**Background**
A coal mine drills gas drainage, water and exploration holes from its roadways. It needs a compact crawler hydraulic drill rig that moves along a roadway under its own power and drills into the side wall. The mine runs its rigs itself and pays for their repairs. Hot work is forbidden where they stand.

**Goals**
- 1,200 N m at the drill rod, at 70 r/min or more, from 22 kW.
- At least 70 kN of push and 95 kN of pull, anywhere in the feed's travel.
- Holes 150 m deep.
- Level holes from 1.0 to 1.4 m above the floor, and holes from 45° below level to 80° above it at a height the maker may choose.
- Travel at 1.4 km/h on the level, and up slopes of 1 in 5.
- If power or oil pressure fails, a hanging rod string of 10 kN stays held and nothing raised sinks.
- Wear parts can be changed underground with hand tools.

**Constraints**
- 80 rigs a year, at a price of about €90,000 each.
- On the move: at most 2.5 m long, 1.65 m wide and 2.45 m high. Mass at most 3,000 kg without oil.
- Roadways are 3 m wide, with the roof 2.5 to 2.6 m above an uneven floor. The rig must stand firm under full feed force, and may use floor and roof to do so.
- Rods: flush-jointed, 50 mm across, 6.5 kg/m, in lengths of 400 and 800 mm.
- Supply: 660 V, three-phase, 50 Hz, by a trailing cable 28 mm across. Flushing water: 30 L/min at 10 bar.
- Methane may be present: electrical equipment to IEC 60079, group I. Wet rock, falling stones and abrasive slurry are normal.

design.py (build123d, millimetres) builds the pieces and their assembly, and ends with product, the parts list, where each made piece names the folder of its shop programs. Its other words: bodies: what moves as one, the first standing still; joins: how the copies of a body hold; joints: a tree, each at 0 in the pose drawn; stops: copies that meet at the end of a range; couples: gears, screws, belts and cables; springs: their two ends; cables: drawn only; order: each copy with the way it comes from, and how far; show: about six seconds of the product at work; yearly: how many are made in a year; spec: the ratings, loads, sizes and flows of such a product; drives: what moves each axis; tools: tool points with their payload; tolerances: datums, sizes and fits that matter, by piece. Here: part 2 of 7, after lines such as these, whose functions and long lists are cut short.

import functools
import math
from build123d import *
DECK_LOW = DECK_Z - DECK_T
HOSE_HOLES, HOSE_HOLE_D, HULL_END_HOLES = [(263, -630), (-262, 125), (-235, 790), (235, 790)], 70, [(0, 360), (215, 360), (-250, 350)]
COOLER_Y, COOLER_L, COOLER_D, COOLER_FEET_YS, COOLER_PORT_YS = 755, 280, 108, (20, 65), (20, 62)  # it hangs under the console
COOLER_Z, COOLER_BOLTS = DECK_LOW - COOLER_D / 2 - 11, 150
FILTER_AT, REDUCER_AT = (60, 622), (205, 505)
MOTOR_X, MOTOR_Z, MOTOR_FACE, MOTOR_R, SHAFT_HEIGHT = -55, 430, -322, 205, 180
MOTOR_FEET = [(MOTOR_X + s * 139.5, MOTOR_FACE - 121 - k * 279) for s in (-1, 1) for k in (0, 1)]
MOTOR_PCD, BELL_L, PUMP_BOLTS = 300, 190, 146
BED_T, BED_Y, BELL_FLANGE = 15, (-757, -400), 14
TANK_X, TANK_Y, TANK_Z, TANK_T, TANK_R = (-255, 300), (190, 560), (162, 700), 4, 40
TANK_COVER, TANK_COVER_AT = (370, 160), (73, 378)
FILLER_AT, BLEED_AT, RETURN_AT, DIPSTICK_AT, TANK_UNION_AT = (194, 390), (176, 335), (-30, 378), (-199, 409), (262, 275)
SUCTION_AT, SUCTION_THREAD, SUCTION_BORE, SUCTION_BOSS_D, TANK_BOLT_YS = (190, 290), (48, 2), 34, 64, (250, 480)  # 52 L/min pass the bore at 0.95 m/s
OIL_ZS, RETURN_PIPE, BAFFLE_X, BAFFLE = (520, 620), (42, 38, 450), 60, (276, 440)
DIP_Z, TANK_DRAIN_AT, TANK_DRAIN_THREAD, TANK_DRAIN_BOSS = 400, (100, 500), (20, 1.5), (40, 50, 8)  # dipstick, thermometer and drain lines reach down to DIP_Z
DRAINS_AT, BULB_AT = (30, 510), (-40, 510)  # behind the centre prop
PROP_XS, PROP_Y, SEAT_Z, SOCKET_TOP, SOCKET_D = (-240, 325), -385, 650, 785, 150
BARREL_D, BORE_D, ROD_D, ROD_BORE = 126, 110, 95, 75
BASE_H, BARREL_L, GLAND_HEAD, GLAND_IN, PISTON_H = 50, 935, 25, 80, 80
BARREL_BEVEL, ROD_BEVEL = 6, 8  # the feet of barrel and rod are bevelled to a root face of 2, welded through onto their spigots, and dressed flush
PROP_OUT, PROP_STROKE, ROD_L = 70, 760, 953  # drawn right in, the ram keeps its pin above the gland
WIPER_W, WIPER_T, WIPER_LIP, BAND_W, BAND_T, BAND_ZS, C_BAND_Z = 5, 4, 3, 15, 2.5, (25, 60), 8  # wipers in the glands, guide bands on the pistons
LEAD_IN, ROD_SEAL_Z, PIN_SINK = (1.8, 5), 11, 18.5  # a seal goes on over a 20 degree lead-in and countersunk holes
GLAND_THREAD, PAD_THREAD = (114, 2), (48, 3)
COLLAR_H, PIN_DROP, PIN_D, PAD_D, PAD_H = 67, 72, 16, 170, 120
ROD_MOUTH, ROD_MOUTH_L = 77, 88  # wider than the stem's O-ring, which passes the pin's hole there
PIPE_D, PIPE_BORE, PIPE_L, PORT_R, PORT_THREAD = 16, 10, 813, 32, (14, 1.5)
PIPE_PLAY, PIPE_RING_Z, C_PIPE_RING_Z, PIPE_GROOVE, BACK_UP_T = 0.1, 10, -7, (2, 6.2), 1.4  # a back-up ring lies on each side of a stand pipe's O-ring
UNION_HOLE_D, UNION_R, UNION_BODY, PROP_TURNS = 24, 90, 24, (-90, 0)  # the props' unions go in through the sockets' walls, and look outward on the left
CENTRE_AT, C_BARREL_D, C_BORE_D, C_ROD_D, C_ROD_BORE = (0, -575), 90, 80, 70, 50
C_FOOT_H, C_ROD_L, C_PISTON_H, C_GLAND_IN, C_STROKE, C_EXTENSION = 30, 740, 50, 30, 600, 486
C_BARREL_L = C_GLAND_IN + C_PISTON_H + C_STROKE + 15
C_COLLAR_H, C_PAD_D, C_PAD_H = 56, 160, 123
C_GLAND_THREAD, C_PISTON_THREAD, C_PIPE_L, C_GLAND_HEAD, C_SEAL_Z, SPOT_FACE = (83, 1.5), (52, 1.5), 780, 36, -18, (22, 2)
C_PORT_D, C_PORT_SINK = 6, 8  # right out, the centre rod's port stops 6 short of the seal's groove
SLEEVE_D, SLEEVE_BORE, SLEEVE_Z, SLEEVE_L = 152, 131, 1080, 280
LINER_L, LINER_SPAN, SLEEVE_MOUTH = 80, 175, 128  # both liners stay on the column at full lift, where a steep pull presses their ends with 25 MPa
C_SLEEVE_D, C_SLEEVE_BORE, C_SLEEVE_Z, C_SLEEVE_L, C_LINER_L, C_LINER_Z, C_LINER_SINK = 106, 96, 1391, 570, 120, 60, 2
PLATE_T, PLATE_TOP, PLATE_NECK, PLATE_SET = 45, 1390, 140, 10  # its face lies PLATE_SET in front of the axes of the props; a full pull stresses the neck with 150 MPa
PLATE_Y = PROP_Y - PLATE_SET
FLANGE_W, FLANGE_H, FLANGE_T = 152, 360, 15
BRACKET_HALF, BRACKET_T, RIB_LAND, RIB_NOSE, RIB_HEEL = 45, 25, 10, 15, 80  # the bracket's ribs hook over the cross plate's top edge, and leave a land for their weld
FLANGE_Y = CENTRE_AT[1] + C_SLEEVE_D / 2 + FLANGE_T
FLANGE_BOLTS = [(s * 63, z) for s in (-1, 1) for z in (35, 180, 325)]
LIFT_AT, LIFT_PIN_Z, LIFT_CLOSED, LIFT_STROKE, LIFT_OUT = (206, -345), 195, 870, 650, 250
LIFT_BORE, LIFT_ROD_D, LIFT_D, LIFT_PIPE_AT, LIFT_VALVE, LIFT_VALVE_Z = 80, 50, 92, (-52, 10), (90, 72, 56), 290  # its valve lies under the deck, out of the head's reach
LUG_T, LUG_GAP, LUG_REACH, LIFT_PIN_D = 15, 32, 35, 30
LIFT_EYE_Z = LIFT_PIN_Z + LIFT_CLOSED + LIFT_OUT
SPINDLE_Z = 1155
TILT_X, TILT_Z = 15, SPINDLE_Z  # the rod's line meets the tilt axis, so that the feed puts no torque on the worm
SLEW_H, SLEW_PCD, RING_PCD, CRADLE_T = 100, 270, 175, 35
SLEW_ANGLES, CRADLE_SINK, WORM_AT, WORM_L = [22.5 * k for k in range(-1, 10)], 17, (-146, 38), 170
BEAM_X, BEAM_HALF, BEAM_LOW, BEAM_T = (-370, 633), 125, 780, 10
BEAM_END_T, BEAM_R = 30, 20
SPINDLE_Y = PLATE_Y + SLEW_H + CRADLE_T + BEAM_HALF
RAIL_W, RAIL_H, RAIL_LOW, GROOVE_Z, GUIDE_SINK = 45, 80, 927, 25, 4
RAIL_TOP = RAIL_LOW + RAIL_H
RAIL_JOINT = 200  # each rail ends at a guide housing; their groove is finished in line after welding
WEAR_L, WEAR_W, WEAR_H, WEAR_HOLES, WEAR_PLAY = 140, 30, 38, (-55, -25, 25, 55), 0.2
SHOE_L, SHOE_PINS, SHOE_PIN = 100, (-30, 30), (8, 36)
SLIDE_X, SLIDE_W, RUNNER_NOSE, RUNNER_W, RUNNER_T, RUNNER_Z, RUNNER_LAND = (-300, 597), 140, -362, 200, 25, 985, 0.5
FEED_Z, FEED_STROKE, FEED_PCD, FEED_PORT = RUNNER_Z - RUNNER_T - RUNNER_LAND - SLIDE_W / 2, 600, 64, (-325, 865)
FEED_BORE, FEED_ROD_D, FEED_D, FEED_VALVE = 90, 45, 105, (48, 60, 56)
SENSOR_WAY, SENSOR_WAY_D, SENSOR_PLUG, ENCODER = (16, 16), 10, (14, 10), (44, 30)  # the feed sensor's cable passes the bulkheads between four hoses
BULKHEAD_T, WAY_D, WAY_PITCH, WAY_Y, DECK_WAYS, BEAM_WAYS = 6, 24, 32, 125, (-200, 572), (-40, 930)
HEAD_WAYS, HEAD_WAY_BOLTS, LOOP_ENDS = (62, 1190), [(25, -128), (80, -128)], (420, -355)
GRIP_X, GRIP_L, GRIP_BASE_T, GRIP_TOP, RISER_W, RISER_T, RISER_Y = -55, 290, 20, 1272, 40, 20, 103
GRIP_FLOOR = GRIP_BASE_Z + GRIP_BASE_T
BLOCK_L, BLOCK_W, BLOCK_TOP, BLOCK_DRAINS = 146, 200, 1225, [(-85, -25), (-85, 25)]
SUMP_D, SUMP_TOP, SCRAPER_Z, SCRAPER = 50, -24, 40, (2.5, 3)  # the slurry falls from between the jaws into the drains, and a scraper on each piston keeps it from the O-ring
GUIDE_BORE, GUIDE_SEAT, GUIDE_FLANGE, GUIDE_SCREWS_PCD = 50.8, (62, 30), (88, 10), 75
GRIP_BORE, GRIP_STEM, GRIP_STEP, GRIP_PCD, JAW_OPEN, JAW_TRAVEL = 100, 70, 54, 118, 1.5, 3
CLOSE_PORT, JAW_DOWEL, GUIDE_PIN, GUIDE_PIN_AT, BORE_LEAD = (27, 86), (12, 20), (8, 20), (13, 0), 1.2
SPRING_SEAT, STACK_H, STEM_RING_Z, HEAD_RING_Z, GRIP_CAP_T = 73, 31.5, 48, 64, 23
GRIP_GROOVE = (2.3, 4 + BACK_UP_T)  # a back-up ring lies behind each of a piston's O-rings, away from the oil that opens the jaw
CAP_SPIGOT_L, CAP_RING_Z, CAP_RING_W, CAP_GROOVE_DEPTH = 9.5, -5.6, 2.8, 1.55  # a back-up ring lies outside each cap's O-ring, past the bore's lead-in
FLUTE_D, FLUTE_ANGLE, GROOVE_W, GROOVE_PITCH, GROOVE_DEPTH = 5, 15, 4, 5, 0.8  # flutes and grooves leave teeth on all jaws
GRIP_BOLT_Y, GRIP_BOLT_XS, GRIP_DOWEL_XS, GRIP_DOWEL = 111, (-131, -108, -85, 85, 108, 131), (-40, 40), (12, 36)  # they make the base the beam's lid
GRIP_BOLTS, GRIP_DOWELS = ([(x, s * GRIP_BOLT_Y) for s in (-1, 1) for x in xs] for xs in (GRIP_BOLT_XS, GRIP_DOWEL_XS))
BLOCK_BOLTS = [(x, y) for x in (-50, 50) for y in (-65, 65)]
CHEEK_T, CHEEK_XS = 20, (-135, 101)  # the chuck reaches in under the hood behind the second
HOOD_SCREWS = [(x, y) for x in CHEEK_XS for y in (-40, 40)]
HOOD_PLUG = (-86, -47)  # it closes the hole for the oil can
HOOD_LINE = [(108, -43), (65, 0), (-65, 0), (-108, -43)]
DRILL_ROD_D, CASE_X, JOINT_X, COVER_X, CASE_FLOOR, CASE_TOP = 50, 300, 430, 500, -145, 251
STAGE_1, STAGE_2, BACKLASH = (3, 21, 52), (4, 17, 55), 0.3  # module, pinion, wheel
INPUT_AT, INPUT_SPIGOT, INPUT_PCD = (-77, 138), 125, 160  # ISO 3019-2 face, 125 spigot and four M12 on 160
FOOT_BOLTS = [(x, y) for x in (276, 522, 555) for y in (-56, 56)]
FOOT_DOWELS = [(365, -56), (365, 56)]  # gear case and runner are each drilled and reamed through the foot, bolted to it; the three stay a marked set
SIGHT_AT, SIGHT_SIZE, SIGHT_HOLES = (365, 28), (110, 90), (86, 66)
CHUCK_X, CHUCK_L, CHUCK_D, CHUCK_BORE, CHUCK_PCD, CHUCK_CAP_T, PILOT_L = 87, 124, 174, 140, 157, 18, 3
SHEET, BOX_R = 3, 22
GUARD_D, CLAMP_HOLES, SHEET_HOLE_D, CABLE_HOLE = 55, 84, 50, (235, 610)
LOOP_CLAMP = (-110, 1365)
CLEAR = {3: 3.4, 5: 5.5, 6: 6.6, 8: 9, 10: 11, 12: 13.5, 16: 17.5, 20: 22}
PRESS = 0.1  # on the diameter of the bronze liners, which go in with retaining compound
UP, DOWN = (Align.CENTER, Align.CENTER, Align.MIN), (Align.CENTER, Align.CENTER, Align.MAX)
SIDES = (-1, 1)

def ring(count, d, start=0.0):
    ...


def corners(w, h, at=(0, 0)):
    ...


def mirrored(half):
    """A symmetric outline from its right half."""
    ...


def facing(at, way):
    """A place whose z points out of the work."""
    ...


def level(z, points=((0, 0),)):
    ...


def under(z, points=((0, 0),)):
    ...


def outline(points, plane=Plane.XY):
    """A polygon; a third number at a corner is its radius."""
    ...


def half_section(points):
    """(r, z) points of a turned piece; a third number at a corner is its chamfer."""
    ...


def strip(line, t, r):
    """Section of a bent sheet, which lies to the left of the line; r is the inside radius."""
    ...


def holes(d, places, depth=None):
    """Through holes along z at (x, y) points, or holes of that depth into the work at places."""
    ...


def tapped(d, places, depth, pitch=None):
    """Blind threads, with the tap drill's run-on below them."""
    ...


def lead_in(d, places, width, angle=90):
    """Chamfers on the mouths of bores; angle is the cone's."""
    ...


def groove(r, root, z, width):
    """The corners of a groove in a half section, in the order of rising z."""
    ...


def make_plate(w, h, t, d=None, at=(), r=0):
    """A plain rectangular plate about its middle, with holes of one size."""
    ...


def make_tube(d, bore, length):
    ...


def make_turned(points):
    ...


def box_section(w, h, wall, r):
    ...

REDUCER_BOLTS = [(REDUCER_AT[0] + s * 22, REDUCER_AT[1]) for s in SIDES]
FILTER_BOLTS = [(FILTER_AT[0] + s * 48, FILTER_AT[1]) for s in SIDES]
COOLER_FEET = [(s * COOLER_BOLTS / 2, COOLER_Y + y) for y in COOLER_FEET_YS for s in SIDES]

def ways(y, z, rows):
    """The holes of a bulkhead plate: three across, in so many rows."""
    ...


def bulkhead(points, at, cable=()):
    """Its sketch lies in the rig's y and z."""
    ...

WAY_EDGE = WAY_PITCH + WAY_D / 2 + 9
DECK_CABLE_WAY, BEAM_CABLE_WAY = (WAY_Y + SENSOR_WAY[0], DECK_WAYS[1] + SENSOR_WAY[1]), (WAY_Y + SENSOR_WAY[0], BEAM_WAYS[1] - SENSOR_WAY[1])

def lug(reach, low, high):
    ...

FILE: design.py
# ================================================================ Power pack
def make_electric_motor():
    """Flameproof motor; z runs from the flange's face toward the fan."""
    with BuildPart() as motor:
        revolve(half_section([(24.05, -5), (125, -5), (125, 0), (175, 0), (175, 18), (150, 18), (170, 32), (170, 440), (194, 440), (194, 612, 30), (0, 612), (0, 560), (100.1, 560), (100.1, 60), (24.05, 60)]), Axis.Z)
        with Locations((0, 0, 30)):
            with PolarLocations(MOTOR_R - 20, 29, -15, 210, endpoint=True):
                Box(40, 8, 410, align=UP)
        with BuildSketch(Plane.XY.offset(282)):
            Circle(MOTOR_R)
            Circle(160, mode=Mode.SUBTRACT)
            Rectangle(2 * MOTOR_R, MOTOR_R, align=(Align.CENTER, Align.MAX), mode=Mode.SUBTRACT)
        extrude(amount=12)
        with Locations(*((s * 139.5, -SHAFT_HEIGHT, 260) for s in SIDES)):
            Box(60, 90, 350, align=(Align.CENTER, Align.MIN, Align.CENTER))
        with Locations((160, 205, 205)):  # terminal box and its gland
            Box(92, 110, 100)
            with Locations((8, 10, 50)):
                Cylinder(34, 32, align=UP)
            with Locations(Pos(0, 55, 0) * Rot(-90, 0, 0)):
                Box(80, 88, 6, align=UP)
                with Locations(*level(6, corners(64, 70))):
                    Cylinder(5, 5, align=UP)
        with Locations(Rot(0, 0, 22) * Pos(0, MOTOR_R - 2, 75)):  # rating plate
            Box(115, 10, 86)
        with Locations((-35, 196, 205)):  # lifting eye on its pad
            with Locations((0, -10, 0)):
                Box(84, 36, 76)
            Cylinder(22, 26, rotation=(90, 0, 0))
            with Locations((0, 28, 0)):
                Torus(18, 6, rotation=(0, 0, 0))
        holes(16, under(0, ring(4, MOTOR_PCD, 45)), 18)
        holes(12, [facing((x - MOTOR_X, -SHAFT_HEIGHT, MOTOR_FACE - y), (0, -1, 0)) for x, y in MOTOR_FEET], 25)
    return motor.part


def make_motor_rotor():
    with BuildPart() as rotor:
        revolve(half_section([(0, -110), (24, -110, 1), (24, 60.1), (100, 60.1), (100, 559.9), (0, 559.9)]), Axis.Z)
        with Locations((24, 0, -65)):  # its key, 14 x 9
            Box(7, 14, 90)
    return rotor.part


def make_bell_housing():
    with BuildPart() as bell:
        revolve(half_section([(125.05, 0), (175, 0), (175, BELL_FLANGE), (132, BELL_FLANGE), (95, 46), (95, BELL_L), (50.85, BELL_L), (50.85, BELL_L - 22), (62, BELL_L - 22), (80, 42), (125.05, 7)]), Axis.Z)
        holes(CLEAR[16], ring(4, MOTOR_PCD, 45))
        holes(12, level(BELL_L, ring(2, PUMP_BOLTS)), 22)
    return bell.part


def make_coupling():
    with BuildPart() as coupling:
        revolve(half_section([(24, 50), (47, 50, 2), (47, 158, 2), (11.1, 158), (11.1, 120), (0, 120), (0, 110), (24, 110)]), Axis.Z)
        with Locations((-24, 0, 50)):
            Box(7.6, 14, 60, align=UP, mode=Mode.SUBTRACT)
        with Locations((-11.1, 0, 120)):
            Box(6, 6.35, 38, align=UP, mode=Mode.SUBTRACT)
    return coupling.part


def make_pump():
    with BuildPart() as pump:
        with BuildSketch():
            SlotCenterToCenter(PUMP_BOLTS, 34)
            Circle(66)
        extrude(amount=16)
        Cylinder(50.8, 9, align=DOWN)
        for w, h, start, length in ((112, 150, 16, 160), (88, 104, 176, 88)):
            with BuildSketch(Plane.XY.offset(start)):
                RectangleRounded(w, h, 24)
            extrude(amount=length)
        holes(CLEAR[12], ring(2, PUMP_BOLTS))
        holes(22.3, under(-9), 30)
        holes(70.2, level(120), 100)
    return pump.part


def make_pump_shaft():
    with BuildPart() as shaft:
        revolve(half_section([(0, -68), (11.1, -68), (11.1, 20.1), (35, 20.1), (35, 119.9), (0, 119.9)]), Axis.Z)
        with Locations((-11.1, 0, -50)):  # its key
            Box(5.6, 6.35, 32)
    return shaft.part


def make_cooler():
    """Shell and U-tubes, along y from the end that takes the water; z = 0 is the face of its foot."""
    r, drop = COOLER_D / 2, COOLER_Z - DECK_LOW
    with BuildPart() as cooler:
        revolve(Pos(0, 0, drop) * outline([(0, 0), (r + 6, 0), (r + 6, 14), (r, 14), (r, COOLER_L, 20), (0, COOLER_L)]), Axis((0, 0, drop), (0, 1, 0)))
        with Locations((0, sum(COOLER_FEET_YS) / 2, 0)):
            Box(COOLER_BOLTS + 26, 84, 10, align=DOWN)
            Box(60, 84, 24, align=DOWN)
        holes(CLEAR[10], [(x, y - COOLER_Y) for x, y in COOLER_FEET])
    return cooler.part


def make_filter(d, height, thread=None):
    """A filter bowl on its head, which has a threaded nose or two feet."""
    with BuildPart() as unit:
        revolve(half_section([(0, 0), (d / 2 - 6, 0), (d / 2 - 6, 18), (d / 2, 22), (d / 2, height, 7), (0, height)]), Axis.Z)
        if thread:
            Cylinder(thread / 2, 12, align=DOWN)
        else:
            Box(120, 30, 12, align=UP)
            holes(CLEAR[10], [(x - FILTER_AT[0], 0) for x, _ in FILTER_BOLTS])
    return unit.part


def make_valve_block():
    with BuildPart() as valve:
        Box(44, 64, 36, align=UP)
        with BuildSketch(Plane.YZ):
            with Locations((0, 18)):
                RegularPolygon(12, 6)
        extrude(amount=44, both=True)
        holes(CLEAR[8], [(0, s * 22) for s in SIDES])
    return valve.part


# ================================================================ Tank
TANK_W, TANK_H = TANK_X[1] - TANK_X[0], TANK_Z[1] - TANK_Z[0] - 8 - TANK_T
TANK_LINE = [(TANK_X[1], TANK_Y[0]), (TANK_X[1], TANK_Y[1]), (TANK_X[0], TANK_Y[1]), (TANK_X[0], TANK_Y[0])]
TANK_PLAN = [TANK_LINE[0], (*TANK_LINE[1], TANK_R + TANK_T), (*TANK_LINE[2], TANK_R + TANK_T), TANK_LINE[3]]
TANK_COVER_SCREWS = [(TANK_COVER_AT[0] + x, TANK_COVER_AT[1] + s * 67) for x in (-170, -57, 57, 170) for s in SIDES]


def make_tank_wall():
    with BuildPart() as wall:
        extrude(strip(TANK_LINE, TANK_T, TANK_R), TANK_H)
    return wall.part


def make_tank_front():
    with BuildPart() as front_wall:
        with Locations((TANK_X[0] + TANK_T, 0, 0)):
            Box(TANK_W - 2 * TANK_T, TANK_H, TANK_T, align=Align.MIN)
        holes(SUCTION_BOSS_D, [(SUCTION_AT[0], SUCTION_AT[1] - TANK_Z[0] - TANK_T)])
    return front_wall.part


def make_tank_floor():
    with BuildPart() as floor:
        extrude(outline(TANK_PLAN), TANK_T)
        holes(TANK_DRAIN_BOSS[0], [TANK_DRAIN_AT])
    return floor.part


def make_tank_baffle():
    return make_plate(*BAFFLE, TANK_T)


def make_return_pipe():
    return make_tube(*RETURN_PIPE)


def make_drain_boss():
    """z = 0 is the floor's underside; it ends flush with its top."""
    (spigot, flange, height), thread = TANK_DRAIN_BOSS, TANK_DRAIN_THREAD[0] / 2
    return make_turned([(thread, -height), (flange / 2, -height, 1), (flange / 2, 0), (spigot / 2 - 0.1, 0), (spigot / 2 - 0.1, TANK_T), (thread, TANK_T)])


def make_tank_plug():
    with BuildPart() as plug:
        revolve(half_section([(0, -12), (TANK_DRAIN_THREAD[0] / 2, -12, 1), (TANK_DRAIN_THREAD[0] / 2, 0), (12.5, 0), (12.5, 4, 0.5), (0, 4)]), Axis.Z)
        with BuildSketch(Plane.XY.offset(4)):
            RegularPolygon(5, 6, major_radius=False)
        extrude(amount=-7.5, mode=Mode.SUBTRACT)
    return plug.part


def make_tank_top():
    with BuildPart() as top:
        extrude(outline(TANK_PLAN), 8)
        with BuildSketch():
            with Locations(TANK_COVER_AT):
                RectangleRounded(TANK_COVER[0] - 54, TANK_COVER[1] - 54, 10)
        extrude(amount=8, mode=Mode.SUBTRACT)
        holes(8, TANK_COVER_SCREWS)
        holes(20, [DIPSTICK_AT])  # M20 x 1.5
        holes(24, [DRAINS_AT])  # M24 x 1.5
        holes(14, [BULB_AT, TANK_UNION_AT])  # M14 x 1.5
        holes(8, REDUCER_BOLTS)
    return top.part


def make_tank_gasket():
    with BuildPart() as gasket:
        with BuildSketch():
            with Locations(TANK_COVER_AT):
                RectangleRounded(*TANK_COVER, 10)
                RectangleRounded(TANK_COVER[0] - 54, TANK_COVER[1] - 54, 10, mode=Mode.SUBTRACT)
        extrude(amount=2)
        holes(CLEAR[8], TANK_COVER_SCREWS)
    return gasket.part


def make_tank_cover():
    with BuildPart() as cover:
        with BuildSketch():
            with Locations(TANK_COVER_AT):
                RectangleRounded(*TANK_COVER, 10)
        extrude(amount=12)
        holes(CLEAR[8], TANK_COVER_SCREWS)
        holes(24, [FILLER_AT, RETURN_AT])  # M24 x 1.5
        holes(14, [BLEED_AT])  # M14 x 1.5
    return cover.part


def make_tank_ear():
    return make_plate(50, TANK_BOLT_YS[1] - TANK_BOLT_YS[0] + 50, 10, CLEAR[12], [(8, s * (TANK_BOLT_YS[1] - TANK_BOLT_YS[0]) / 2) for s in SIDES])


def make_suction_boss():
    thread, r = SUCTION_THREAD[0] / 2, SUCTION_BOSS_D / 2
    return make_turned([(thread, -18), (r - 0.1, -18, 1), (r - 0.1, 0), (r + 10, 0), (r + 10, 3), (thread, 3)])


def make_suction_strainer():
    thread, bore = SUCTION_THREAD[0] / 2, SUCTION_BORE / 2
    return make_turned([(0, -150), (thread - 2, -150), (thread - 2, -22), (thread, -22), (thread, 0), (28, 0), (28, 12), (20, 12), (20, 36), (bore, 36), (bore, -140), (0, -140)])


def make_filler():
    return make_turned([(0, -12), (12, -12), (12, 0), (20, 0), (20, 16), (28, 20), (28, 44, 2), (19, 44), (19, 32), (0, 32)])


DIP_L = TANK_Z[1] - DIP_Z


def make_drain_manifold():
    with BuildPart() as block:
        Box(44, 44, 62, align=UP)
        Cylinder(12, 12, align=DOWN)
        Cylinder(10, DIP_L, align=DOWN)
        holes(16, under(-DIP_L), DIP_L + 54)
    return block.part


def make_dipstick():
    marks = [p for z in OIL_ZS for p in groove(3, 2.4, z - TANK_Z[1] - 1, 2)]
    with BuildPart() as stick:
        add(make_plug(20, 12, 24, 16))
        revolve(half_section([(0, -DIP_L), (3, -DIP_L, 1), *marks, (3, 0), (0, 0)]), Axis.Z)
    return stick.part


def make_thermometer_bulb():
    with BuildPart() as pocket:
        add(make_plug(14, 12, 19, 24))
        Cylinder(5, DIP_L, align=DOWN)
    return pocket.part


def make_plug(thread, length, across, height):
    """A screwed fitting with a hexagon and a round top."""
    with BuildPart() as plug:
        Cylinder(thread / 2, length, align=DOWN)
        with BuildSketch():
            RegularPolygon(across / 2, 6, major_radius=False)
        extrude(amount=9)
        Cylinder(0.36 * across, height, align=UP)
    return plug.part


# ================================================================ Props
BASE_PORTS = [facing((x * BARREL_D / 2, y * BARREL_D / 2, BASE_H / 2), (x, y, 0)) for x, y in ((0, -1), (1, 0))]  # to the stand pipe, and to the room round it


def make_prop_base():
    top = BASE_H + 15
    with BuildPart() as base:
        revolve(half_section([(0, 0), (BARREL_D / 2, 0, 2), (BARREL_D / 2, BASE_H), (BORE_D / 2 - 0.1, BASE_H), (BORE_D / 2 - 0.1, top, 1), (0, top)]), Axis.Z)
        holes(PIPE_BORE, level(top, [(0, 0), (PORT_R, 0)]), top - BASE_H / 2 + 7)
        holes(PIPE_D, level(top), 20)
        for mouth, inside in zip(BASE_PORTS, (0, PORT_R)):
            holes(8, [mouth], BARREL_D / 2 - inside)
        holes(SPOT_FACE[0], BASE_PORTS, SPOT_FACE[1])
        tapped(PORT_THREAD[0], BASE_PORTS, SPOT_FACE[1] + 14, PORT_THREAD[1])
        tapped(16, [facing((x, y, BASE_H / 2), (x, y, 0)) for x, y in ring(2, BARREL_D, -45)], 26)
    return base.part


UNION_REACH = UNION_R - BARREL_D / 2 + SPOT_FACE[1]


def make_prop_union():
    """A banjo union on a long hollow bolt; the pipe leaves along +x."""
    with BuildPart() as union:
        revolve(half_section([(4, -12), (PORT_THREAD[0] / 2, -12), (PORT_THREAD[0] / 2, 0), (10, 0), (10, UNION_REACH), (4, UNION_REACH)]), Axis.Z)
        with Locations((0, 0, UNION_REACH)):
            Box(UNION_BODY, UNION_BODY, UNION_BODY)
        with BuildSketch(Plane.XY.offset(UNION_REACH + UNION_BODY / 2)):
            RegularPolygon(9.5, 6, major_radius=False)
        extrude(amount=7)
        holes(8, level(UNION_REACH + 5), UNION_REACH)
        holes(7, [facing((UNION_BODY / 2, 0, UNION_REACH), (1, 0, 0))], UNION_BODY / 2)
    return union.part


def make_prop_barrel():
    r, thread = BORE_D / 2, GLAND_THREAD[0] / 2
    return make_turned([(r, 0), (BARREL_D / 2, 0, BARREL_BEVEL), (BARREL_D / 2, BARREL_L), (thread, BARREL_L), (thread, BARREL_L - 28), (thread + 0.5, BARREL_L - 28), (thread + 0.5, BARREL_L - 34), (r + 1, BARREL_L - 34), (r, BARREL_L - 37)])


def wiper_seat(rod, face, way):
    """The corners of a wiper's groove and lip, from the gland's face at z = face inward; way is the sense of z out of that face."""
    lip, floor = rod + 1.5, rod + WIPER_T
    return [(r, face - way * depth) for r, depth in ((lip, 0), (lip, WIPER_LIP), (floor, WIPER_LIP), (floor, WIPER_LIP + WIPER_W), (rod, WIPER_LIP + WIPER_W))]


def make_prop_gland():  # its iron bore guides the ram
    rod, spigot, thread = ROD_D / 2 + 0.08, BORE_D / 2 - 0.05, GLAND_THREAD[0] / 2
    with BuildPart() as gland:
        outside = [(spigot, -GLAND_IN, 1), *groove(spigot, spigot - 2.3, -53, 4), (spigot, -26), (thread, -26), (thread, -5), (thread - 1.5, -5), (thread - 1.5, 0), (BARREL_D / 2, 0), (BARREL_D / 2, GLAND_HEAD, 1.5)]
        revolve(half_section([(rod, -GLAND_IN, 1), *outside, *wiper_seat(rod, GLAND_HEAD, 1), *groove(rod, rod + 5, ROD_SEAL_Z - 8, 8)[::-1]]), Axis.Z)
        holes(6, level(GLAND_HEAD, ring(4, BARREL_D - 12, 45)), 8)  # for a pin spanner
    return gland.part


def pipe_groove(z):
    """In a piston's bore, about z, in the order of falling z."""
    return groove(PIPE_D / 2, PIPE_D / 2 + PIPE_GROOVE[0], z - PIPE_GROOVE[1] / 2, PIPE_GROOVE[1])[::-1]

def make_prop_piston():
    r, pipe = BORE_D / 2 - 0.25, PIPE_D / 2
    grooves = [*groove(r, BORE_D / 2 - 5.08, 12, 8), *(p for z in BAND_ZS for p in groove(r, BORE_D / 2 - BAND_T, z, BAND_W))]
    return make_turned([(pipe, 0, 1), (r, 0, 1), *grooves, (r, PISTON_H, 1), (ROD_BORE / 2 - 0.1, PISTON_H), (ROD_BORE / 2 - 0.1, PISTON_H + 15, 1), (15, PISTON_H + 15), (15, 24), (pipe, 24), *pipe_groove(PIPE_RING_Z)])


def pinned_tube(d, bore, length):
    with BuildPart() as tube:
        add(make_tube(d, bore, length))
        holes(PIN_D, [facing((0, -d / 2, length - PIN_DROP), (0, -1, 0))], d)
    return tube.part


PIN_MOUTHS = [facing((0, s * ROD_D / 2, ROD_L - PIN_DROP), (0, s, 0)) for s in SIDES]


def make_prop_rod():
    r, bore, mouth = ROD_D / 2, ROD_BORE / 2, ROD_MOUTH / 2
    with BuildPart() as rod:
        revolve(half_section([(bore, 0), (r, 0, ROD_BEVEL), (r, ROD_L - LEAD_IN[1]), (r - LEAD_IN[0], ROD_L), (mouth, ROD_L), (mouth, ROD_L - ROD_MOUTH_L), (bore, ROD_L - ROD_MOUTH_L - 4)]), Axis.Z)
        holes(PIN_D, PIN_MOUTHS[:1], ROD_D)
        lead_in(PIN_D, PIN_MOUTHS, (PIN_SINK - PIN_D) / 2)
        holes(6, [facing((r, 0, 22), (1, 0, 0))], 12)  # joins stand pipe and annulus, and cushions the stroke's end as it enters the gland
    return rod.part


def stand_pipe(length):
    """Its tip is tapered for the piston's O-ring."""
    r, bore = (PIPE_D - PIPE_PLAY) / 2, PIPE_BORE / 2
    return make_turned([(bore, 0), (r, 0), (r, length - LEAD_IN[1]), (r - LEAD_IN[0], length), (bore, length)])


def make_stand_pipe():
    return stand_pipe(PIPE_L)


def stem(collar_d, collar_h, bore, sealed=None):
    """sealed: the narrower bore below, which an O-ring closes."""
    r, thread = bore / 2 - 0.15, PAD_THREAD[0] / 2
    with BuildPart() as piece:
        spigot = [(r, -100, 2)]
        if sealed:
            nose = sealed / 2 - 0.15
            spigot = [(nose, -120, 2), (nose, -108), (nose - 2.2, -108), (nose - 2.2, -104), (nose, -104), (nose, -ROD_MOUTH_L), (r, 2 - ROD_MOUTH_L)]
        top = [(thread - 2.2, collar_h), (thread - 2.2, collar_h + 7), (thread, collar_h + 7), (thread, collar_h + 40, 2), (0, collar_h + 40)]
        revolve(half_section([(0, spigot[0][1]), *spigot, (r, 0), (collar_d / 2, 0), (collar_d / 2, collar_h, 2), *top]), Axis.Z)
        holes(PIN_D, [facing((0, -bore / 2, -PIN_DROP), (0, -1, 0))], bore)
    return piece.part


def make_pad_stem():
    return stem(ROD_D + 3, COLLAR_H, ROD_MOUTH, ROD_BORE)


def pad(d, height, neck, edge):
    thread = PAD_THREAD[0] / 2
    with BuildPart() as piece:
        revolve(half_section([(thread, 0), (neck / 2, 0, edge), (neck / 2, height - 62), (d / 2 - 10, height - 22), (d / 2, height - 22, 2), (d / 2, height, 4), (0, height), (0, 52), (thread + 0.5, 52), (thread + 0.5, 44), (thread, 44)]), Axis.Z)
        holes(6, level(height, ring(4, d - 32, 50)), 6)  # for a pin spanner
    return piece.part


def make_roof_pad():
    return pad(PAD_D, PAD_H, 112, 5)


def make_centre_pad():  # its underside is the face on which the centre sleeve lifts the prop
    return pad(C_PAD_D, C_PAD_H, C_SLEEVE_D, 1)


def make_centre_stem():
    return stem(C_BARREL_D, C_COLLAR_H, C_BORE_D)


def make_centre_foot():
    r = C_ROD_BORE / 2 - 0.1
    with BuildPart() as foot:
        revolve(half_section([(0, 0), (45, 0, 1), (45, C_FOOT_H, 3), (r, C_FOOT_H), (r, C_FOOT_H + 20, 1), (0, C_FOOT_H + 20)]), Axis.Z)
        tapped(10, under(0, ring(4, 56, 45)), 18)
        holes(PIPE_D, level(C_FOOT_H + 20), 20)
        holes(6, level(C_FOOT_H + 20, [(0, 0), (0, 17)]), 38)  # to the stand pipe, and to the room round it
        for s, depth in ((-1, 49), (1, 32)):
            holes(6, port := [facing((0, s * 45, 15), (0, s, 0))], depth)
            holes(SPOT_FACE[0], port, SPOT_FACE[1])
            tapped(PORT_THREAD[0], port, SPOT_FACE[1] + 12, PORT_THREAD[1])
    return foot.part


C_PORT = facing((C_ROD_D / 2, 0, C_ROD_L - C_GLAND_IN), (1, 0, 0))


def make_centre_rod():
    with BuildPart() as rod:
        r, thread = C_ROD_BORE / 2, C_PISTON_THREAD[0] / 2
        revolve(half_section([(r, 0), (C_ROD_D / 2, 0), (C_ROD_D / 2, C_ROD_L - LEAD_IN[1]), (C_ROD_D / 2 - LEAD_IN[0], C_ROD_L), (thread, C_ROD_L), (thread, C_ROD_L - 18), (thread + 0.3, C_ROD_L - 18), (thread + 0.3, C_ROD_L - 22), (r, C_ROD_L - 22)]), Axis.Z)
        holes(C_PORT_D, [C_PORT], 12)  # to the annulus
        lead_in(C_PORT_D, [C_PORT], (C_PORT_SINK - C_PORT_D) / 2)
    return rod.part


def make_centre_pipe():
    return stand_pipe(C_PIPE_L)


def make_centre_piston():  # like the glands, it is torqued and set with strong thread locker
    r, thread, pipe = C_BORE_D / 2 - 0.25, C_PISTON_THREAD[0] / 2, PIPE_D / 2
    grooves = [*groove(r, C_BORE_D / 2 - BAND_T, C_BAND_Z, BAND_W), *groove(r, C_BORE_D / 2 - 5.08, 30, 8)]
    outside = [(thread, -17, 1), (thread, -3), (thread - 1.2, -3), (thread - 1.2, 0), (r, 0, 1), *grooves, (r, C_PISTON_H, 1)]
    with BuildPart() as piston:
        revolve(half_section([(pipe, -17, 1), *outside, (pipe, C_PISTON_H, 1), *pipe_groove(C_PIPE_RING_Z)]), Axis.Z)
        holes(8, level(C_PISTON_H, ring(2, 50)), 10)  # for a pin spanner
    return piston.part


def make_centre_barrel():
    r, thread = C_BORE_D / 2, C_GLAND_THREAD[0] / 2
    return make_turned([(thread, 0), (C_BARREL_D / 2, 0), (C_BARREL_D / 2, C_BARREL_L), (r, C_BARREL_L), (r, 21), (r + 0.8, 19), (thread + 0.3, 19), (thread + 0.3, 15), (thread, 15)])


def make_centre_gland():
    rod, spigot, thread, r = C_ROD_D / 2 + 0.08, C_BORE_D / 2 - 0.05, C_GLAND_THREAD[0] / 2, C_BARREL_D / 2
    outside = [(r, -C_GLAND_HEAD, 2), (r, 0), (thread - 1.2, 0), (thread - 1.2, 3), (thread, 3), (thread, 14), (spigot, 14), *groove(spigot, spigot - 1.55, 23, 2.8), (spigot, C_GLAND_IN, 0.8)]
    with BuildPart() as gland:
        revolve(half_section([*outside, (rod, C_GLAND_IN, 0.8), *groove(rod, rod + 5, C_SEAL_Z, 8)[::-1], *wiper_seat(rod, -C_GLAND_HEAD, -1)[::-1]]), Axis.Z)
        holes(5, [facing((s * r, 0, C_SEAL_Z - 5), (s, 0, 0)) for s in SIDES], 4)  # for a hook spanner
    return gland.part


def make_centre_cap():
    r = C_BORE_D / 2 - 0.1
    return make_turned([(0, -15), (r, -15, 1), (r, 0), (C_BARREL_D / 2, 0), (C_BARREL_D / 2, 20), (r, 20), (r, 35, 1), (0, 35)])


def make_centre_extension():
    return pinned_tube(C_BARREL_D, C_BORE_D, C_EXTENSION)


# ================================================================ Lift frame
def sleeve(d, bore, length):
    return make_turned([(bore / 2, 0, 0.8), (d / 2, 0, 1), (d / 2, length, 1), (bore / 2, length, 0.8)])


SLEEVE_NIPPLE = facing((SLEEVE_D / 2, 0, LINER_SPAN / 2), (1, 0, 0))


def make_guide_sleeve():
    r, seat, mouth = SLEEVE_D / 2, SLEEVE_BORE / 2, SLEEVE_MOUTH / 2
    with BuildPart() as tube:
        revolve(half_section([(seat, 0, 0.8), (r, 0, 1), (r, SLEEVE_L, 1), (mouth, SLEEVE_L, 2), (mouth, LINER_SPAN), (seat, LINER_SPAN)]), Axis.Z)
        holes(6, [SLEEVE_NIPPLE], r - mouth)  # M6, for grease between the liners
    return tube.part


def make_centre_sleeve():
    r, seat, low, high = C_SLEEVE_D / 2, C_SLEEVE_BORE / 2, C_LINER_Z + C_LINER_L, C_SLEEVE_L - C_LINER_SINK - C_LINER_L
    return make_turned([(seat, 0, 0.8), (r, 0, 1), (r, C_SLEEVE_L, 1), (seat, C_SLEEVE_L, 0.8), (seat, high), (seat - 1, high), (seat - 1, low), (seat, low)])


def make_sleeve_liner():
    bore, seat = BARREL_D / 2 + 0.2, (SLEEVE_BORE + PRESS) / 2
    return make_turned([(bore, 0, 0.8), (seat, 0, 0.5), (seat, LINER_L, 0.5), (bore, LINER_L, 0.8)])


def make_centre_liner():
    return make_turned([(C_BARREL_D / 2 + 0.2, 0, 1), ((C_SLEEVE_BORE + PRESS) / 2, 0, 0.5), ((C_SLEEVE_BORE + PRESS) / 2, C_LINER_L, 0.5), (C_BARREL_D / 2 + 0.2, C_LINER_L, 1)])


SLEW_BOLTS = [ring(1, SLEW_PCD, a)[0] for a in SLEW_ANGLES]


def make_cross_plate():
    """Its sketch lies about the tilt axis; z = 0 is the face that carries the slewing drive. The sleeves' curve opens a groove for the weld at each end."""
    touch = math.sqrt(SLEEVE_D ** 2 / 4 - PLATE_SET ** 2)
    left, right, low, top = PROP_XS[0] + touch - TILT_X, PROP_XS[1] - touch - TILT_X, SLEEVE_Z - TILT_Z, PLATE_TOP - TILT_Z
    with BuildPart() as plate:
        extrude(outline([(left, low), (right, low), (right, low + PLATE_NECK), (85, top, 20), (left, top, 15)]), PLATE_T)
        tapped(16, under(0, SLEW_BOLTS), 30)
        tapped(8, level(PLATE_T, [(LOOP_CLAMP[0] - TILT_X + s * CLAMP_HOLES / 2, LOOP_CLAMP[1] - TILT_Z) for s in SIDES]), 14)
    return plate.part


def make_bracket_rib():
    front_face, foot = FLANGE_Y + FLANGE_T, PLATE_Y - PLATE_T
    with BuildPart() as rib:
        extrude(outline([(foot, 1190), (foot, PLATE_TOP), (PLATE_Y - RIB_LAND, PLATE_TOP), (PLATE_Y - RIB_LAND, PLATE_TOP + RIB_NOSE), (front_face + 15, C_SLEEVE_Z + FLANGE_H), (front_face, C_SLEEVE_Z + FLANGE_H), (front_face, C_SLEEVE_Z - RIB_HEEL), (foot - 15, 1190)]), BRACKET_T)
    return rib.part


def make_bracket_plate():
    return make_plate(FLANGE_W, FLANGE_H, FLANGE_T, 12, [(x, z - FLANGE_H / 2) for x, z in FLANGE_BOLTS], 6)


def make_sleeve_flange():
    return make_plate(FLANGE_W, FLANGE_H, FLANGE_T, CLEAR[12], [(x, z - FLANGE_H / 2) for x, z in FLANGE_BOLTS], 6)


LIFT_ARM = Vector(LIFT_AT[0] - PROP_XS[1], LIFT_AT[1] - PROP_Y)


def make_lift_lug():  # two stand on the right sleeve
    return lug(LIFT_ARM.length - math.sqrt(SLEEVE_D ** 2 - LUG_GAP ** 2) / 2, -40, SLEEVE_Z + SLEEVE_L - LIFT_EYE_Z)


LUG_SPAN = LUG_GAP + 2 * LUG_T


def make_cylinder_pin():  # groove for a DIN 471 30 x 1.5 circlip
    r = LIFT_PIN_D / 2
    return make_turned([(0, 4), (r + 4, 4, 1), (r + 4, 0), (r, 0), (r, -LUG_SPAN - 0.6), (14.3, -LUG_SPAN - 0.6), (14.3, -LUG_SPAN - 2.2), (r, -LUG_SPAN - 2.2), (r, -LUG_SPAN - 6, 1), (0, -LUG_SPAN - 6)])


LIFT_PLUG = (-30, LIFT_VALVE[1], LIFT_VALVE_Z - LIFT_PIN_Z + 16)


def make_lift_barrel():
    bore, rod, top = LIFT_BORE / 2, LIFT_ROD_D / 2 + 0.05, LIFT_CLOSED - 45
    with BuildPart() as barrel:
        Cylinder(LIFT_PIN_D, LUG_GAP - 2, rotation=(0, 90, 0))
        Box(LUG_GAP - 2, 54, 46, align=UP)
        revolve(half_section([(0, 45), (LIFT_D / 2, 45), (LIFT_D / 2, top, 3), (rod, top), (rod, 110 + LIFT_STROKE), (bore, 110 + LIFT_STROKE), (bore, 65), (0, 65)]), Axis.Z)
        with Locations((*LIFT_PIPE_AT, 75)):  # the pipe from its load-holding valve to the rod's side
            Cylinder(8, 700, align=UP)
        with Locations((LIFT_PIPE_AT[0] - 8, 0, LIFT_VALVE_Z - LIFT_PIN_Z)):
            Box(*LIFT_VALVE, align=(Align.MIN, Align.MIN, Align.CENTER))
        with Locations(facing(LIFT_PLUG, (0, 1, 0))):  # the socket of its position sensor
            Cylinder(SENSOR_PLUG[0] / 2, SENSOR_PLUG[1], align=UP)
        holes(LIFT_BORE, level(110 + LIFT_STROKE), LIFT_STROKE + 45)
        Cylinder(LIFT_PIN_D / 2 + 0.1, 60, rotation=(0, 90, 0), mode=Mode.SUBTRACT)
    return barrel.part


def make_lift_rod():
    piston, r = LIFT_BORE / 2 - 0.05, LIFT_ROD_D / 2
    with BuildPart() as rod:
        Cylinder(LIFT_PIN_D, LUG_GAP - 2)
        Box(40, 44, LUG_GAP - 2, align=(Align.CENTER, Align.MAX, Align.CENTER))
        revolve(outline([(0, -42), (r, -42), (r, 110 - LIFT_CLOSED), (piston, 110 - LIFT_CLOSED), (piston, 65 - LIFT_CLOSED), (0, 65 - LIFT_CLOSED)]), Axis.Y)
        holes(LIFT_PIN_D + 0.2, [(0, 0)])
    return rod.part


def make_slew_housing():
    with BuildPart() as housing:
        revolve(half_section([(50, 0), (150, 0), (150, 20, 2), (120, 20), (120, 72, 4), (95.05, 72), (95.05, 60), (108.05, 60), (108.05, 30), (50, 30)]), Axis.Z)
        with Locations(Pos(0, *WORM_AT) * Rot(0, 90, 0)):  # worm case, with the encoder at one end and the orbit motor at the other
            Cylinder(36, WORM_L)
            with Locations((0, 0, -WORM_L / 2)):
                Cylinder(ENCODER[0] / 2, ENCODER[1], align=DOWN)
            with Locations((0, 0, WORM_L / 2)):
                Box(70, 70, 18, align=UP)
                Cylinder(32, 85, align=UP)
        holes(CLEAR[16], SLEW_BOLTS)
    return housing.part


def make_slew_ring():
    with BuildPart() as wheel:
        revolve(half_section([(50, 30.05), (108, 30.05), (108, 59.95), (95, 59.95), (95, 74), (104, 74), (104, SLEW_H, 1), (50, SLEW_H)]), Axis.Z)
        holes(16, level(SLEW_H, ring(12, RING_PCD, 15)), 25)
    return wheel.part


# ================================================================ Feed beam and slide
BEAM_L = BEAM_X[1] - BEAM_X[0]
CHANNEL_LINE = [(-BEAM_HALF, RAIL_LOW - BEAM_LOW), (-BEAM_HALF, 0), (BEAM_HALF, 0), (BEAM_HALF, RAIL_LOW - BEAM_LOW)]
GUIDE_Y, WEAR_X, SHOE_X, WEAR_Z = BEAM_HALF - RAIL_W, BEAM_X[1] - WEAR_L / 2, RUNNER_NOSE + SHOE_L / 2, RAIL_LOW + GROOVE_Z
LAP, RUNNER_LOW = RUNNER_W / 2 - GUIDE_Y, RUNNER_Z - RUNNER_T - WEAR_Z
WEAR_GROOVE, SHOE_GROOVE = (LAP + WEAR_PLAY, RUNNER_LOW, RUNNER_LOW + RUNNER_T + WEAR_PLAY), (LAP, RUNNER_LOW, RUNNER_LOW + RUNNER_T)  # root, floor and roof
SHOE_PIN_AT = [(SHOE_X + x, s * (GUIDE_Y + LAP / 2)) for s in SIDES for x in SHOE_PINS]


def on_rail(s, xs, sink=0):
    """Places on the back of the near (-1) or far rail, level with the runner's middle."""
    return [facing((x, s * (BEAM_HALF - sink), RUNNER_Z - RUNNER_T / 2 - RAIL_LOW), (0, s, 0)) for x in xs]


WEAR_SCREW_XS, NIPPLE_XS = [WEAR_X + x for x in WEAR_HOLES], (SHOE_X, WEAR_X)


def make_cradle():
    """Its sketch lies about the tilt axis; z = 0 is the face toward the beam."""
    low, shoulder = BEAM_LOW + BEAM_T + BEAM_R - TILT_Z, RAIL_TOP - TILT_Z
    with BuildPart() as cradle:
        extrude(outline(mirrored([(200, low, 15), (200, shoulder, 20), (118, -40), (118, 118, 115)])), CRADLE_T)
        holes(100, [(0, 0)])
        holes(CLEAR[16], ring(12, RING_PCD, 15))
        holes(26, under(0, ring(12, RING_PCD, 15)), CRADLE_SINK)
    return cradle.part


def make_beam_channel():
    with BuildPart() as channel:
        extrude(strip(CHANNEL_LINE, BEAM_T, BEAM_R), BEAM_L)
        holes(HOSE_HOLE_D, [facing((BEAM_HALF, FEED_PORT[1] - BEAM_LOW, FEED_PORT[0] - BEAM_X[0]), (1, 0, 0))], BEAM_T)  # for the cylinder's pipes
    return channel.part


GROOVE_TOP = GROOVE_Z + WEAR_H + 0.1


def grooved_bar(s, start, end):
    """On the near (-1) or far side. Its sizes in x and y are the beam's; the groove runs right along it."""
    section = [(0, 0), (RAIL_W, 0), (RAIL_W, RAIL_H), (0, RAIL_H), (0, GROOVE_TOP), (WEAR_W, GROOVE_TOP), (WEAR_W, GROOVE_Z), (0, GROOVE_Z)]
    with BuildPart() as bar:
        extrude(outline([(s * (GUIDE_Y + y), z) for y, z in section], Plane.YZ.offset(start)), end - start, dir=(1, 0, 0))
        holes(6, on_rail(s, NIPPLE_XS), RAIL_W - WEAR_W)  # M6, for grease
    return bar.part


def make_near_rail():
    return grooved_bar(-1, BEAM_X[0], RAIL_JOINT)


def make_far_rail():
    return grooved_bar(1, BEAM_X[0], RAIL_JOINT)


def guide_housing(s):
    with BuildPart() as bar:
        add(grooved_bar(s, RAIL_JOINT, BEAM_X[1]))
        holes(CLEAR[8], on_rail(s, WEAR_SCREW_XS), RAIL_W - WEAR_W)
        holes(15, on_rail(s, WEAR_SCREW_XS), GUIDE_SINK)
    return bar.part


def make_near_guide_housing():
    return guide_housing(-1)


def make_far_guide_housing():
    return guide_housing(1)


def make_beam_end():
    """Its sketch lies about the feed cylinder's axis."""
    with BuildPart() as end:
        extrude(outline(mirrored([(BEAM_HALF, BEAM_LOW - FEED_Z, BEAM_R + BEAM_T), (BEAM_HALF, RAIL_TOP - FEED_Z, 5)])), BEAM_END_T)
        holes(CLEAR[16], ring(4, FEED_PCD, 45))
    return end.part


def bronze_guide(length, play, root, low, high):
    """Along x, with the runner's groove toward -y; play is what it keeps from the rail."""
    with BuildPart() as guide:
        back, top = WEAR_W - 2 * play, WEAR_H + 0.1 - max(play, 0.1)
        extrude(outline([(0, play), (back, play), (back, top), (0, top), (0, high), (root, high), (root, low), (0, low)], Plane.YZ), length / 2, both=True)
    return guide.part


def make_wear_guide():  # a worn one slides out of the beam's end
    back = lambda xs: [facing((x, WEAR_W, RUNNER_LOW + RUNNER_T / 2), (0, 1, 0)) for x in xs]
    with BuildPart() as guide:
        add(bronze_guide(WEAR_L, 0, *WEAR_GROOVE))
        holes(8, back(WEAR_HOLES), WEAR_W - LAP)
        holes(5, back([0]), WEAR_W - LAP)  # lets the grease through to the runner
    return guide.part


def make_slide_shoe():
    with BuildPart() as shoe:
        add(bronze_guide(SHOE_L, WEAR_PLAY / 2, *SHOE_GROOVE))
        holes(SHOE_PIN[0] + 0.2, [(x, LAP / 2) for x in SHOE_PINS])
    return shoe.part


BEAM_BACK = SPINDLE_Y + BEAM_HALF


def make_beam_bulkhead():
    far, low, top = WAY_Y + WAY_EDGE, BEAM_WAYS[1] - WAY_EDGE, BEAM_WAYS[1] + WAY_EDGE
    return bulkhead([(BEAM_BACK, low), (far, low, 10), (far, top, 10), (BEAM_BACK, top)], ways(WAY_Y, BEAM_WAYS[1], 3), BEAM_CABLE_WAY)


def make_head_bulkhead():  # its arm reaches under the chuck housing
    far, low, top = HEAD_WAYS[0] + WAY_EDGE, HEAD_WAYS[1] - WAY_EDGE + WAY_PITCH / 2, HEAD_WAYS[1] + WAY_EDGE - WAY_PITCH / 2
    tip, near, arm = SPINDLE_Y + HEAD_WAY_BOLTS[0][0] - 16, BEAM_BACK, [SPINDLE_Z + HEAD_WAY_BOLTS[0][1] + s * 12 for s in SIDES]
    with BuildPart() as plate:
        add(bulkhead([(tip, arm[0], 10), (near + 25, arm[0], 10), (far, low, 10), (far, top, 10), (near, top, 10), (near, arm[1], 10), (tip, arm[1], 10)], ways(*HEAD_WAYS, 2)))
        holes(CLEAR[8], [(SPINDLE_Y + y, SPINDLE_Z + z) for y, z in HEAD_WAY_BOLTS])
    return plate.part


SLIDE_L = SLIDE_X[1] - SLIDE_X[0]


def make_slide_tube():
    with BuildPart() as tube:
        extrude(box_section(SLIDE_W, SLIDE_W, 8, 16), SLIDE_L)
    return tube.part


LAND_HALF = GUIDE_Y - 4


def make_runner():
    """z = 0 is the underside of its two running edges; the tube is welded on the land between them."""
    with BuildPart() as runner:
        section = mirrored([(LAND_HALF, -RUNNER_LAND), (LAND_HALF, 0), (RUNNER_W / 2, 0), (RUNNER_W / 2, RUNNER_T)])
        extrude(outline(section, Plane.YZ.offset(RUNNER_NOSE)), BEAM_X[1] - RUNNER_NOSE)
        holes(16, FOOT_BOLTS + FOOT_DOWELS)
        holes(SHOE_PIN[0], SHOE_PIN_AT)
    return runner.part


def make_slide_end():
    return make_plate(SLIDE_W, SLIDE_W, 20, CLEAR[16], ring(4, FEED_PCD, 45), 16)


FEED_PLUG = (FEED_D / 2 - 3 + FEED_VALVE[0], FEED_PORT[1] - FEED_Z + 19, FEED_PORT[0] - BEAM_X[0] - 4)


def make_feed_barrel():
    r, bore, rod = FEED_D / 2, FEED_BORE / 2, FEED_ROD_D / 2 + 0.05
    with BuildPart() as barrel:
        revolve(half_section([(0, 0), (r + 3, 0), (r + 3, 45), (r, 45), (r, 790, 4), (rod, 790), (rod, 105 + FEED_STROKE), (bore, 105 + FEED_STROKE), (bore, 45), (0, 45)]), Axis.Z)
        with Locations((-42, -42, 10)):  # the pipe to the rod's side
            Cylinder(9, 730, align=UP)
        with Locations((r - 3, FEED_PORT[1] - FEED_Z, 6)):  # its load-holding valve
            Box(*FEED_VALVE, align=(Align.MIN, Align.CENTER, Align.MIN))
        with Locations(facing(FEED_PLUG, (1, 0, 0))):  # the socket of its position sensor
            Cylinder(SENSOR_PLUG[0] / 2, SENSOR_PLUG[1], align=UP)
        holes(16, under(0, ring(4, FEED_PCD, 45)), 30)
    return barrel.part


def make_feed_rod():
    end, piston, r = SLIDE_X[1] - BEAM_X[0], FEED_BORE / 2 - 0.05, FEED_ROD_D / 2
    with BuildPart() as rod:
        revolve(half_section([(0, 45), (piston, 45), (piston, 105), (r, 105), (r, end - 36), (46, end - 36, 3), (46, end), (0, end)]), Axis.Z)
        holes(16, level(end, ring(4, FEED_PCD, 45)), 30)
    return rod.part


# ================================================================ Gripper
def make_gripper_base():
    with BuildPart() as base:
        Box(GRIP_L, 2 * BEAM_HALF - 2, GRIP_BASE_T, align=UP)
        holes(CLEAR[12], GRIP_BOLTS)
        holes(GRIP_DOWEL[0], GRIP_DOWELS)
        holes(CLEAR[12], BLOCK_BOLTS)
        holes(20, under(0, BLOCK_BOLTS), 9)
    return base.part


def make_gripper_riser():  # welded on a rail, and faced in one set-up with its groove
    with BuildPart() as bar:
        Box(GRIP_L, RISER_W, RISER_T, align=UP)
        holes(12, [(x, GRIP_BOLT_Y - RISER_Y) for x in GRIP_BOLT_XS])
        holes(GRIP_DOWEL[0], [(x, GRIP_BOLT_Y - RISER_Y) for x in GRIP_DOWEL_XS])
    return bar.part


def make_gripper_cheek():
    """Its sketch lies about the rod."""
    top, inset = GRIP_TOP - SHEET - SPINDLE_Z, SHEET * math.tan(math.pi / 8)
    with BuildPart() as cheek:
        extrude(outline(mirrored([(100, GRIP_FLOOR - SPINDLE_Z), (100, top - 35 - inset), (HOOD_LINE[1][0] - inset, top, 5)])), CHEEK_T)
        holes(GUIDE_FLANGE[0] + 4, [(0, 0)])  # the guide bush is changed through it
        tapped(8, [facing((y, top, CHEEK_T / 2), (0, 1, 0)) for _, y in HOOD_SCREWS[:2]], 14)
    return cheek.part


def make_gripper_hood():
    with BuildPart() as hood:
        extrude(strip(HOOD_LINE, SHEET, SHEET), GRIP_L / 2, both=True)
        holes(CLEAR[8], [facing((y, 0, x), (0, 1, 0)) for x, y in (*HOOD_SCREWS, HOOD_PLUG)], SHEET)
    return hood.part


GUIDE_BUSH_SCREWS = ring(4, GUIDE_SCREWS_PCD, 45)


def make_guide_bush():
    """z = 0 is the face on the block."""
    bore, seat, (flange, t) = GUIDE_BORE / 2, GUIDE_SEAT[0] / 2 - 0.02, GUIDE_FLANGE
    with BuildPart() as bush:
        revolve(half_section([(bore, 1 - GUIDE_SEAT[1], 2), (seat, 1 - GUIDE_SEAT[1], 1), (seat, -4), (seat - 1, -4, 0.6), (seat - 1, 0, 0.6), (flange / 2, 0), (flange / 2, t, 1), (bore, t, 3)]), Axis.Z)
        holes(CLEAR[6], GUIDE_BUSH_SCREWS)
    return bush.part


def make_gripper_block():
    """z is the axis of the jaws, x that of the rod, and y points up."""
    low, half = GRIP_FLOOR - SPINDLE_Z, BLOCK_W / 2
    with BuildPart() as block:
        with Locations((0, low, 0)):
            Box(BLOCK_L, BLOCK_TOP - GRIP_FLOOR, BLOCK_W, align=(Align.CENTER, Align.MIN, Align.CENTER))
        holes(GRIP_STEM, [(0, 0)])
        holes(GRIP_BORE, level(half) + under(-half), half - GRIP_STEP)
        for d, z in ((GRIP_BORE, half), (GRIP_STEM, GRIP_STEP)):
            lead_in(d, level(z) + under(-z), BORE_LEAD, 60)
        holes(DRILL_ROD_D + 6, [facing((BLOCK_L / 2, 0, 0), (1, 0, 0))], BLOCK_L)
        holes(25, [facing((BLOCK_L / 2, y, z), (1, 0, 0)) for y, z in BLOCK_DRAINS], BLOCK_L)  # let the cuttings' slurry run off
        holes(SUMP_D, [facing((0, low, 0), (0, -1, 0))], SUMP_TOP - low)
        holes(GUIDE_SEAT[0], [facing((-BLOCK_L / 2, 0, 0), (-1, 0, 0))], GUIDE_SEAT[1])
        tapped(6, [facing((-BLOCK_L / 2, y, z), (-1, 0, 0)) for y, z in GUIDE_BUSH_SCREWS], 13)
        tapped(10, level(half, ring(6, GRIP_PCD)) + under(-half, ring(6, GRIP_PCD)), 20)
        tapped(12, [facing((x, low, z), (0, -1, 0)) for x, z in BLOCK_BOLTS], 22)
        ports = [facing((-BLOCK_L / 2, y, s * z), (-1, 0, 0)) for y, z in ((0, GRIP_STEP + 2), CLOSE_PORT) for s in SIDES]  # to open, and to help the springs
        holes(4, ports, BLOCK_L / 2 - GRIP_STEM / 2 - 4)
        tapped(PORT_THREAD[0], ports, 12, PORT_THREAD[1])
    return block.part


JAW_BACK, STACK_TOP, CAP_Z = 38, SPRING_SEAT + STACK_H, BLOCK_W / 2 - JAW_OPEN  # from the rod's axis, closed

def make_gripper_piston():
    """z is the distance from the rod's axis when the jaw is closed."""
    stem_r, head_r, step = GRIP_STEM / 2 - 0.05, GRIP_BORE / 2 - 0.05, GRIP_STEP + JAW_TRAVEL - JAW_OPEN
    with BuildPart() as piston:
        stem_line = [(0, JAW_BACK), (stem_r, JAW_BACK, 0.5), *groove(stem_r, GRIP_STEM / 2 - SCRAPER[0], SCRAPER_Z, SCRAPER[1]), *groove(stem_r, stem_r - GRIP_GROOVE[0], STEM_RING_Z - 2 - BACK_UP_T, GRIP_GROOVE[1]), (stem_r, step)]
        head_line = [(head_r, step, 1), *groove(head_r, head_r - GRIP_GROOVE[0], HEAD_RING_Z - 2, GRIP_GROOVE[1]), (head_r, SPRING_SEAT, 1), (22.5, SPRING_SEAT), (22.5, STACK_TOP, 1), (0, STACK_TOP)]
        revolve(half_section(stem_line + head_line), Axis.Z)
        tapped(6, under(JAW_BACK, [(s * 15, 0) for s in SIDES]), 12)
        holes(JAW_DOWEL[0], under(JAW_BACK), 14)
        holes(GUIDE_PIN[0] + 0.1, level(STACK_TOP, [GUIDE_PIN_AT]), 13)  # a pin in the cap keeps the jaw in line with the rod
    return piston.part


def make_gripper_back_up(bore, depth=GRIP_GROOVE[0]):
    return make_tube(bore, bore - 0.1 - 2 * depth, BACK_UP_T)


def jaw_teeth(flutes, first, count, plane):
    """Flutes along the rod's seat, and grooves across it from z = first of the plane."""
    with Locations(plane):
        with Locations(*flutes):
            Cylinder(FLUTE_D / 2, 4 * CHUCK_L, mode=Mode.SUBTRACT)
        with Locations(*((0, 0, first + k * GROOVE_PITCH) for k in range(count))):
            Cylinder(DRILL_ROD_D / 2 + GROOVE_DEPTH, GROOVE_W, align=UP, mode=Mode.SUBTRACT)


def flutes(middle, count):
    return [ring(1, DRILL_ROD_D, middle + FLUTE_ANGLE * (k - (count - 1) / 2))[0] for k in range(count)]


GRIP_FLUTES, GRIP_GROOVES = flutes(90, 6), (-22, 9)


def make_gripper_jaw():
    with BuildPart() as jaw:
        with Locations((0, 0, 14)):
            Box(50, 46, JAW_BACK - 14, align=UP)
        Cylinder(DRILL_ROD_D / 2, 60, rotation=(0, 90, 0), mode=Mode.SUBTRACT)
        jaw_teeth(GRIP_FLUTES, *GRIP_GROOVES, Plane.YZ)
        holes(CLEAR[6], screws := [(s * 15, 0) for s in SIDES])
        holes(11, under(14, screws), JAW_BACK - 14 - 6)
        holes(JAW_DOWEL[0], level(JAW_BACK), 9)
    return jaw.part


def make_gripper_cap():
    r, inner = GRIP_BORE / 2 - 0.05, GRIP_BORE / 2 - 4.5
    seal = groove(r, r - CAP_GROOVE_DEPTH, CAP_RING_Z - CAP_RING_W / 2, CAP_RING_W + BACK_UP_T)
    spigot = [(0, STACK_TOP - CAP_Z), (inner, STACK_TOP - CAP_Z), (inner, -CAP_SPIGOT_L), (r, -CAP_SPIGOT_L, 0.8), *seal, (r, 0)]
    with BuildPart() as cap:
        revolve(half_section([*spigot, (GRIP_PCD / 2 + 10, 0, 1), (GRIP_PCD / 2 + 10, GRIP_CAP_T, 2), (0, GRIP_CAP_T)]), Axis.Z)
        holes(CLEAR[10], ring(6, GRIP_PCD))
        holes(17, level(GRIP_CAP_T, ring(6, GRIP_PCD)), 10.5)
        holes(GUIDE_PIN[0], under(STACK_TOP - CAP_Z, [GUIDE_PIN_AT]), 10)
    return cap.part


def make_disc_springs():  # three nested pairs of DIN 2093 A90 in series, as fitted
    height = STACK_H / 3
    rise = height - 10
    zigzag = [(23, 0), (45, rise), (45, 2 * height - rise), (23.4, 2 * height - 0.02), (45, 2 * height + rise), (45, 3 * height), (23, 3 * height - rise), (23, height + rise), (44.6, height), (23, height - rise)]
    return make_turned(zigzag)


# ================================================================ Rotary head
def counter_axis():
    """Where the countershaft meshes with both the motor's pinion and the spindle's wheel."""
    a, b, c = (STAGE_2[0] * sum(STAGE_2[1:]) / 2, math.hypot(*INPUT_AT), STAGE_1[0] * sum(STAGE_1[1:]) / 2)
    angle = math.atan2(INPUT_AT[1], INPUT_AT[0]) - math.acos((a * a + b * b - c * c) / (2 * a * b))
    return a * math.cos(angle), a * math.sin(angle)


COUNTER_AT = counter_axis()
INPUT_BOLTS = [(INPUT_AT[0] + u, INPUT_AT[1] + v) for u, v in ring(4, INPUT_PCD, 45)]
SIGHT_SCREWS = corners(*SIGHT_HOLES, SIGHT_AT)
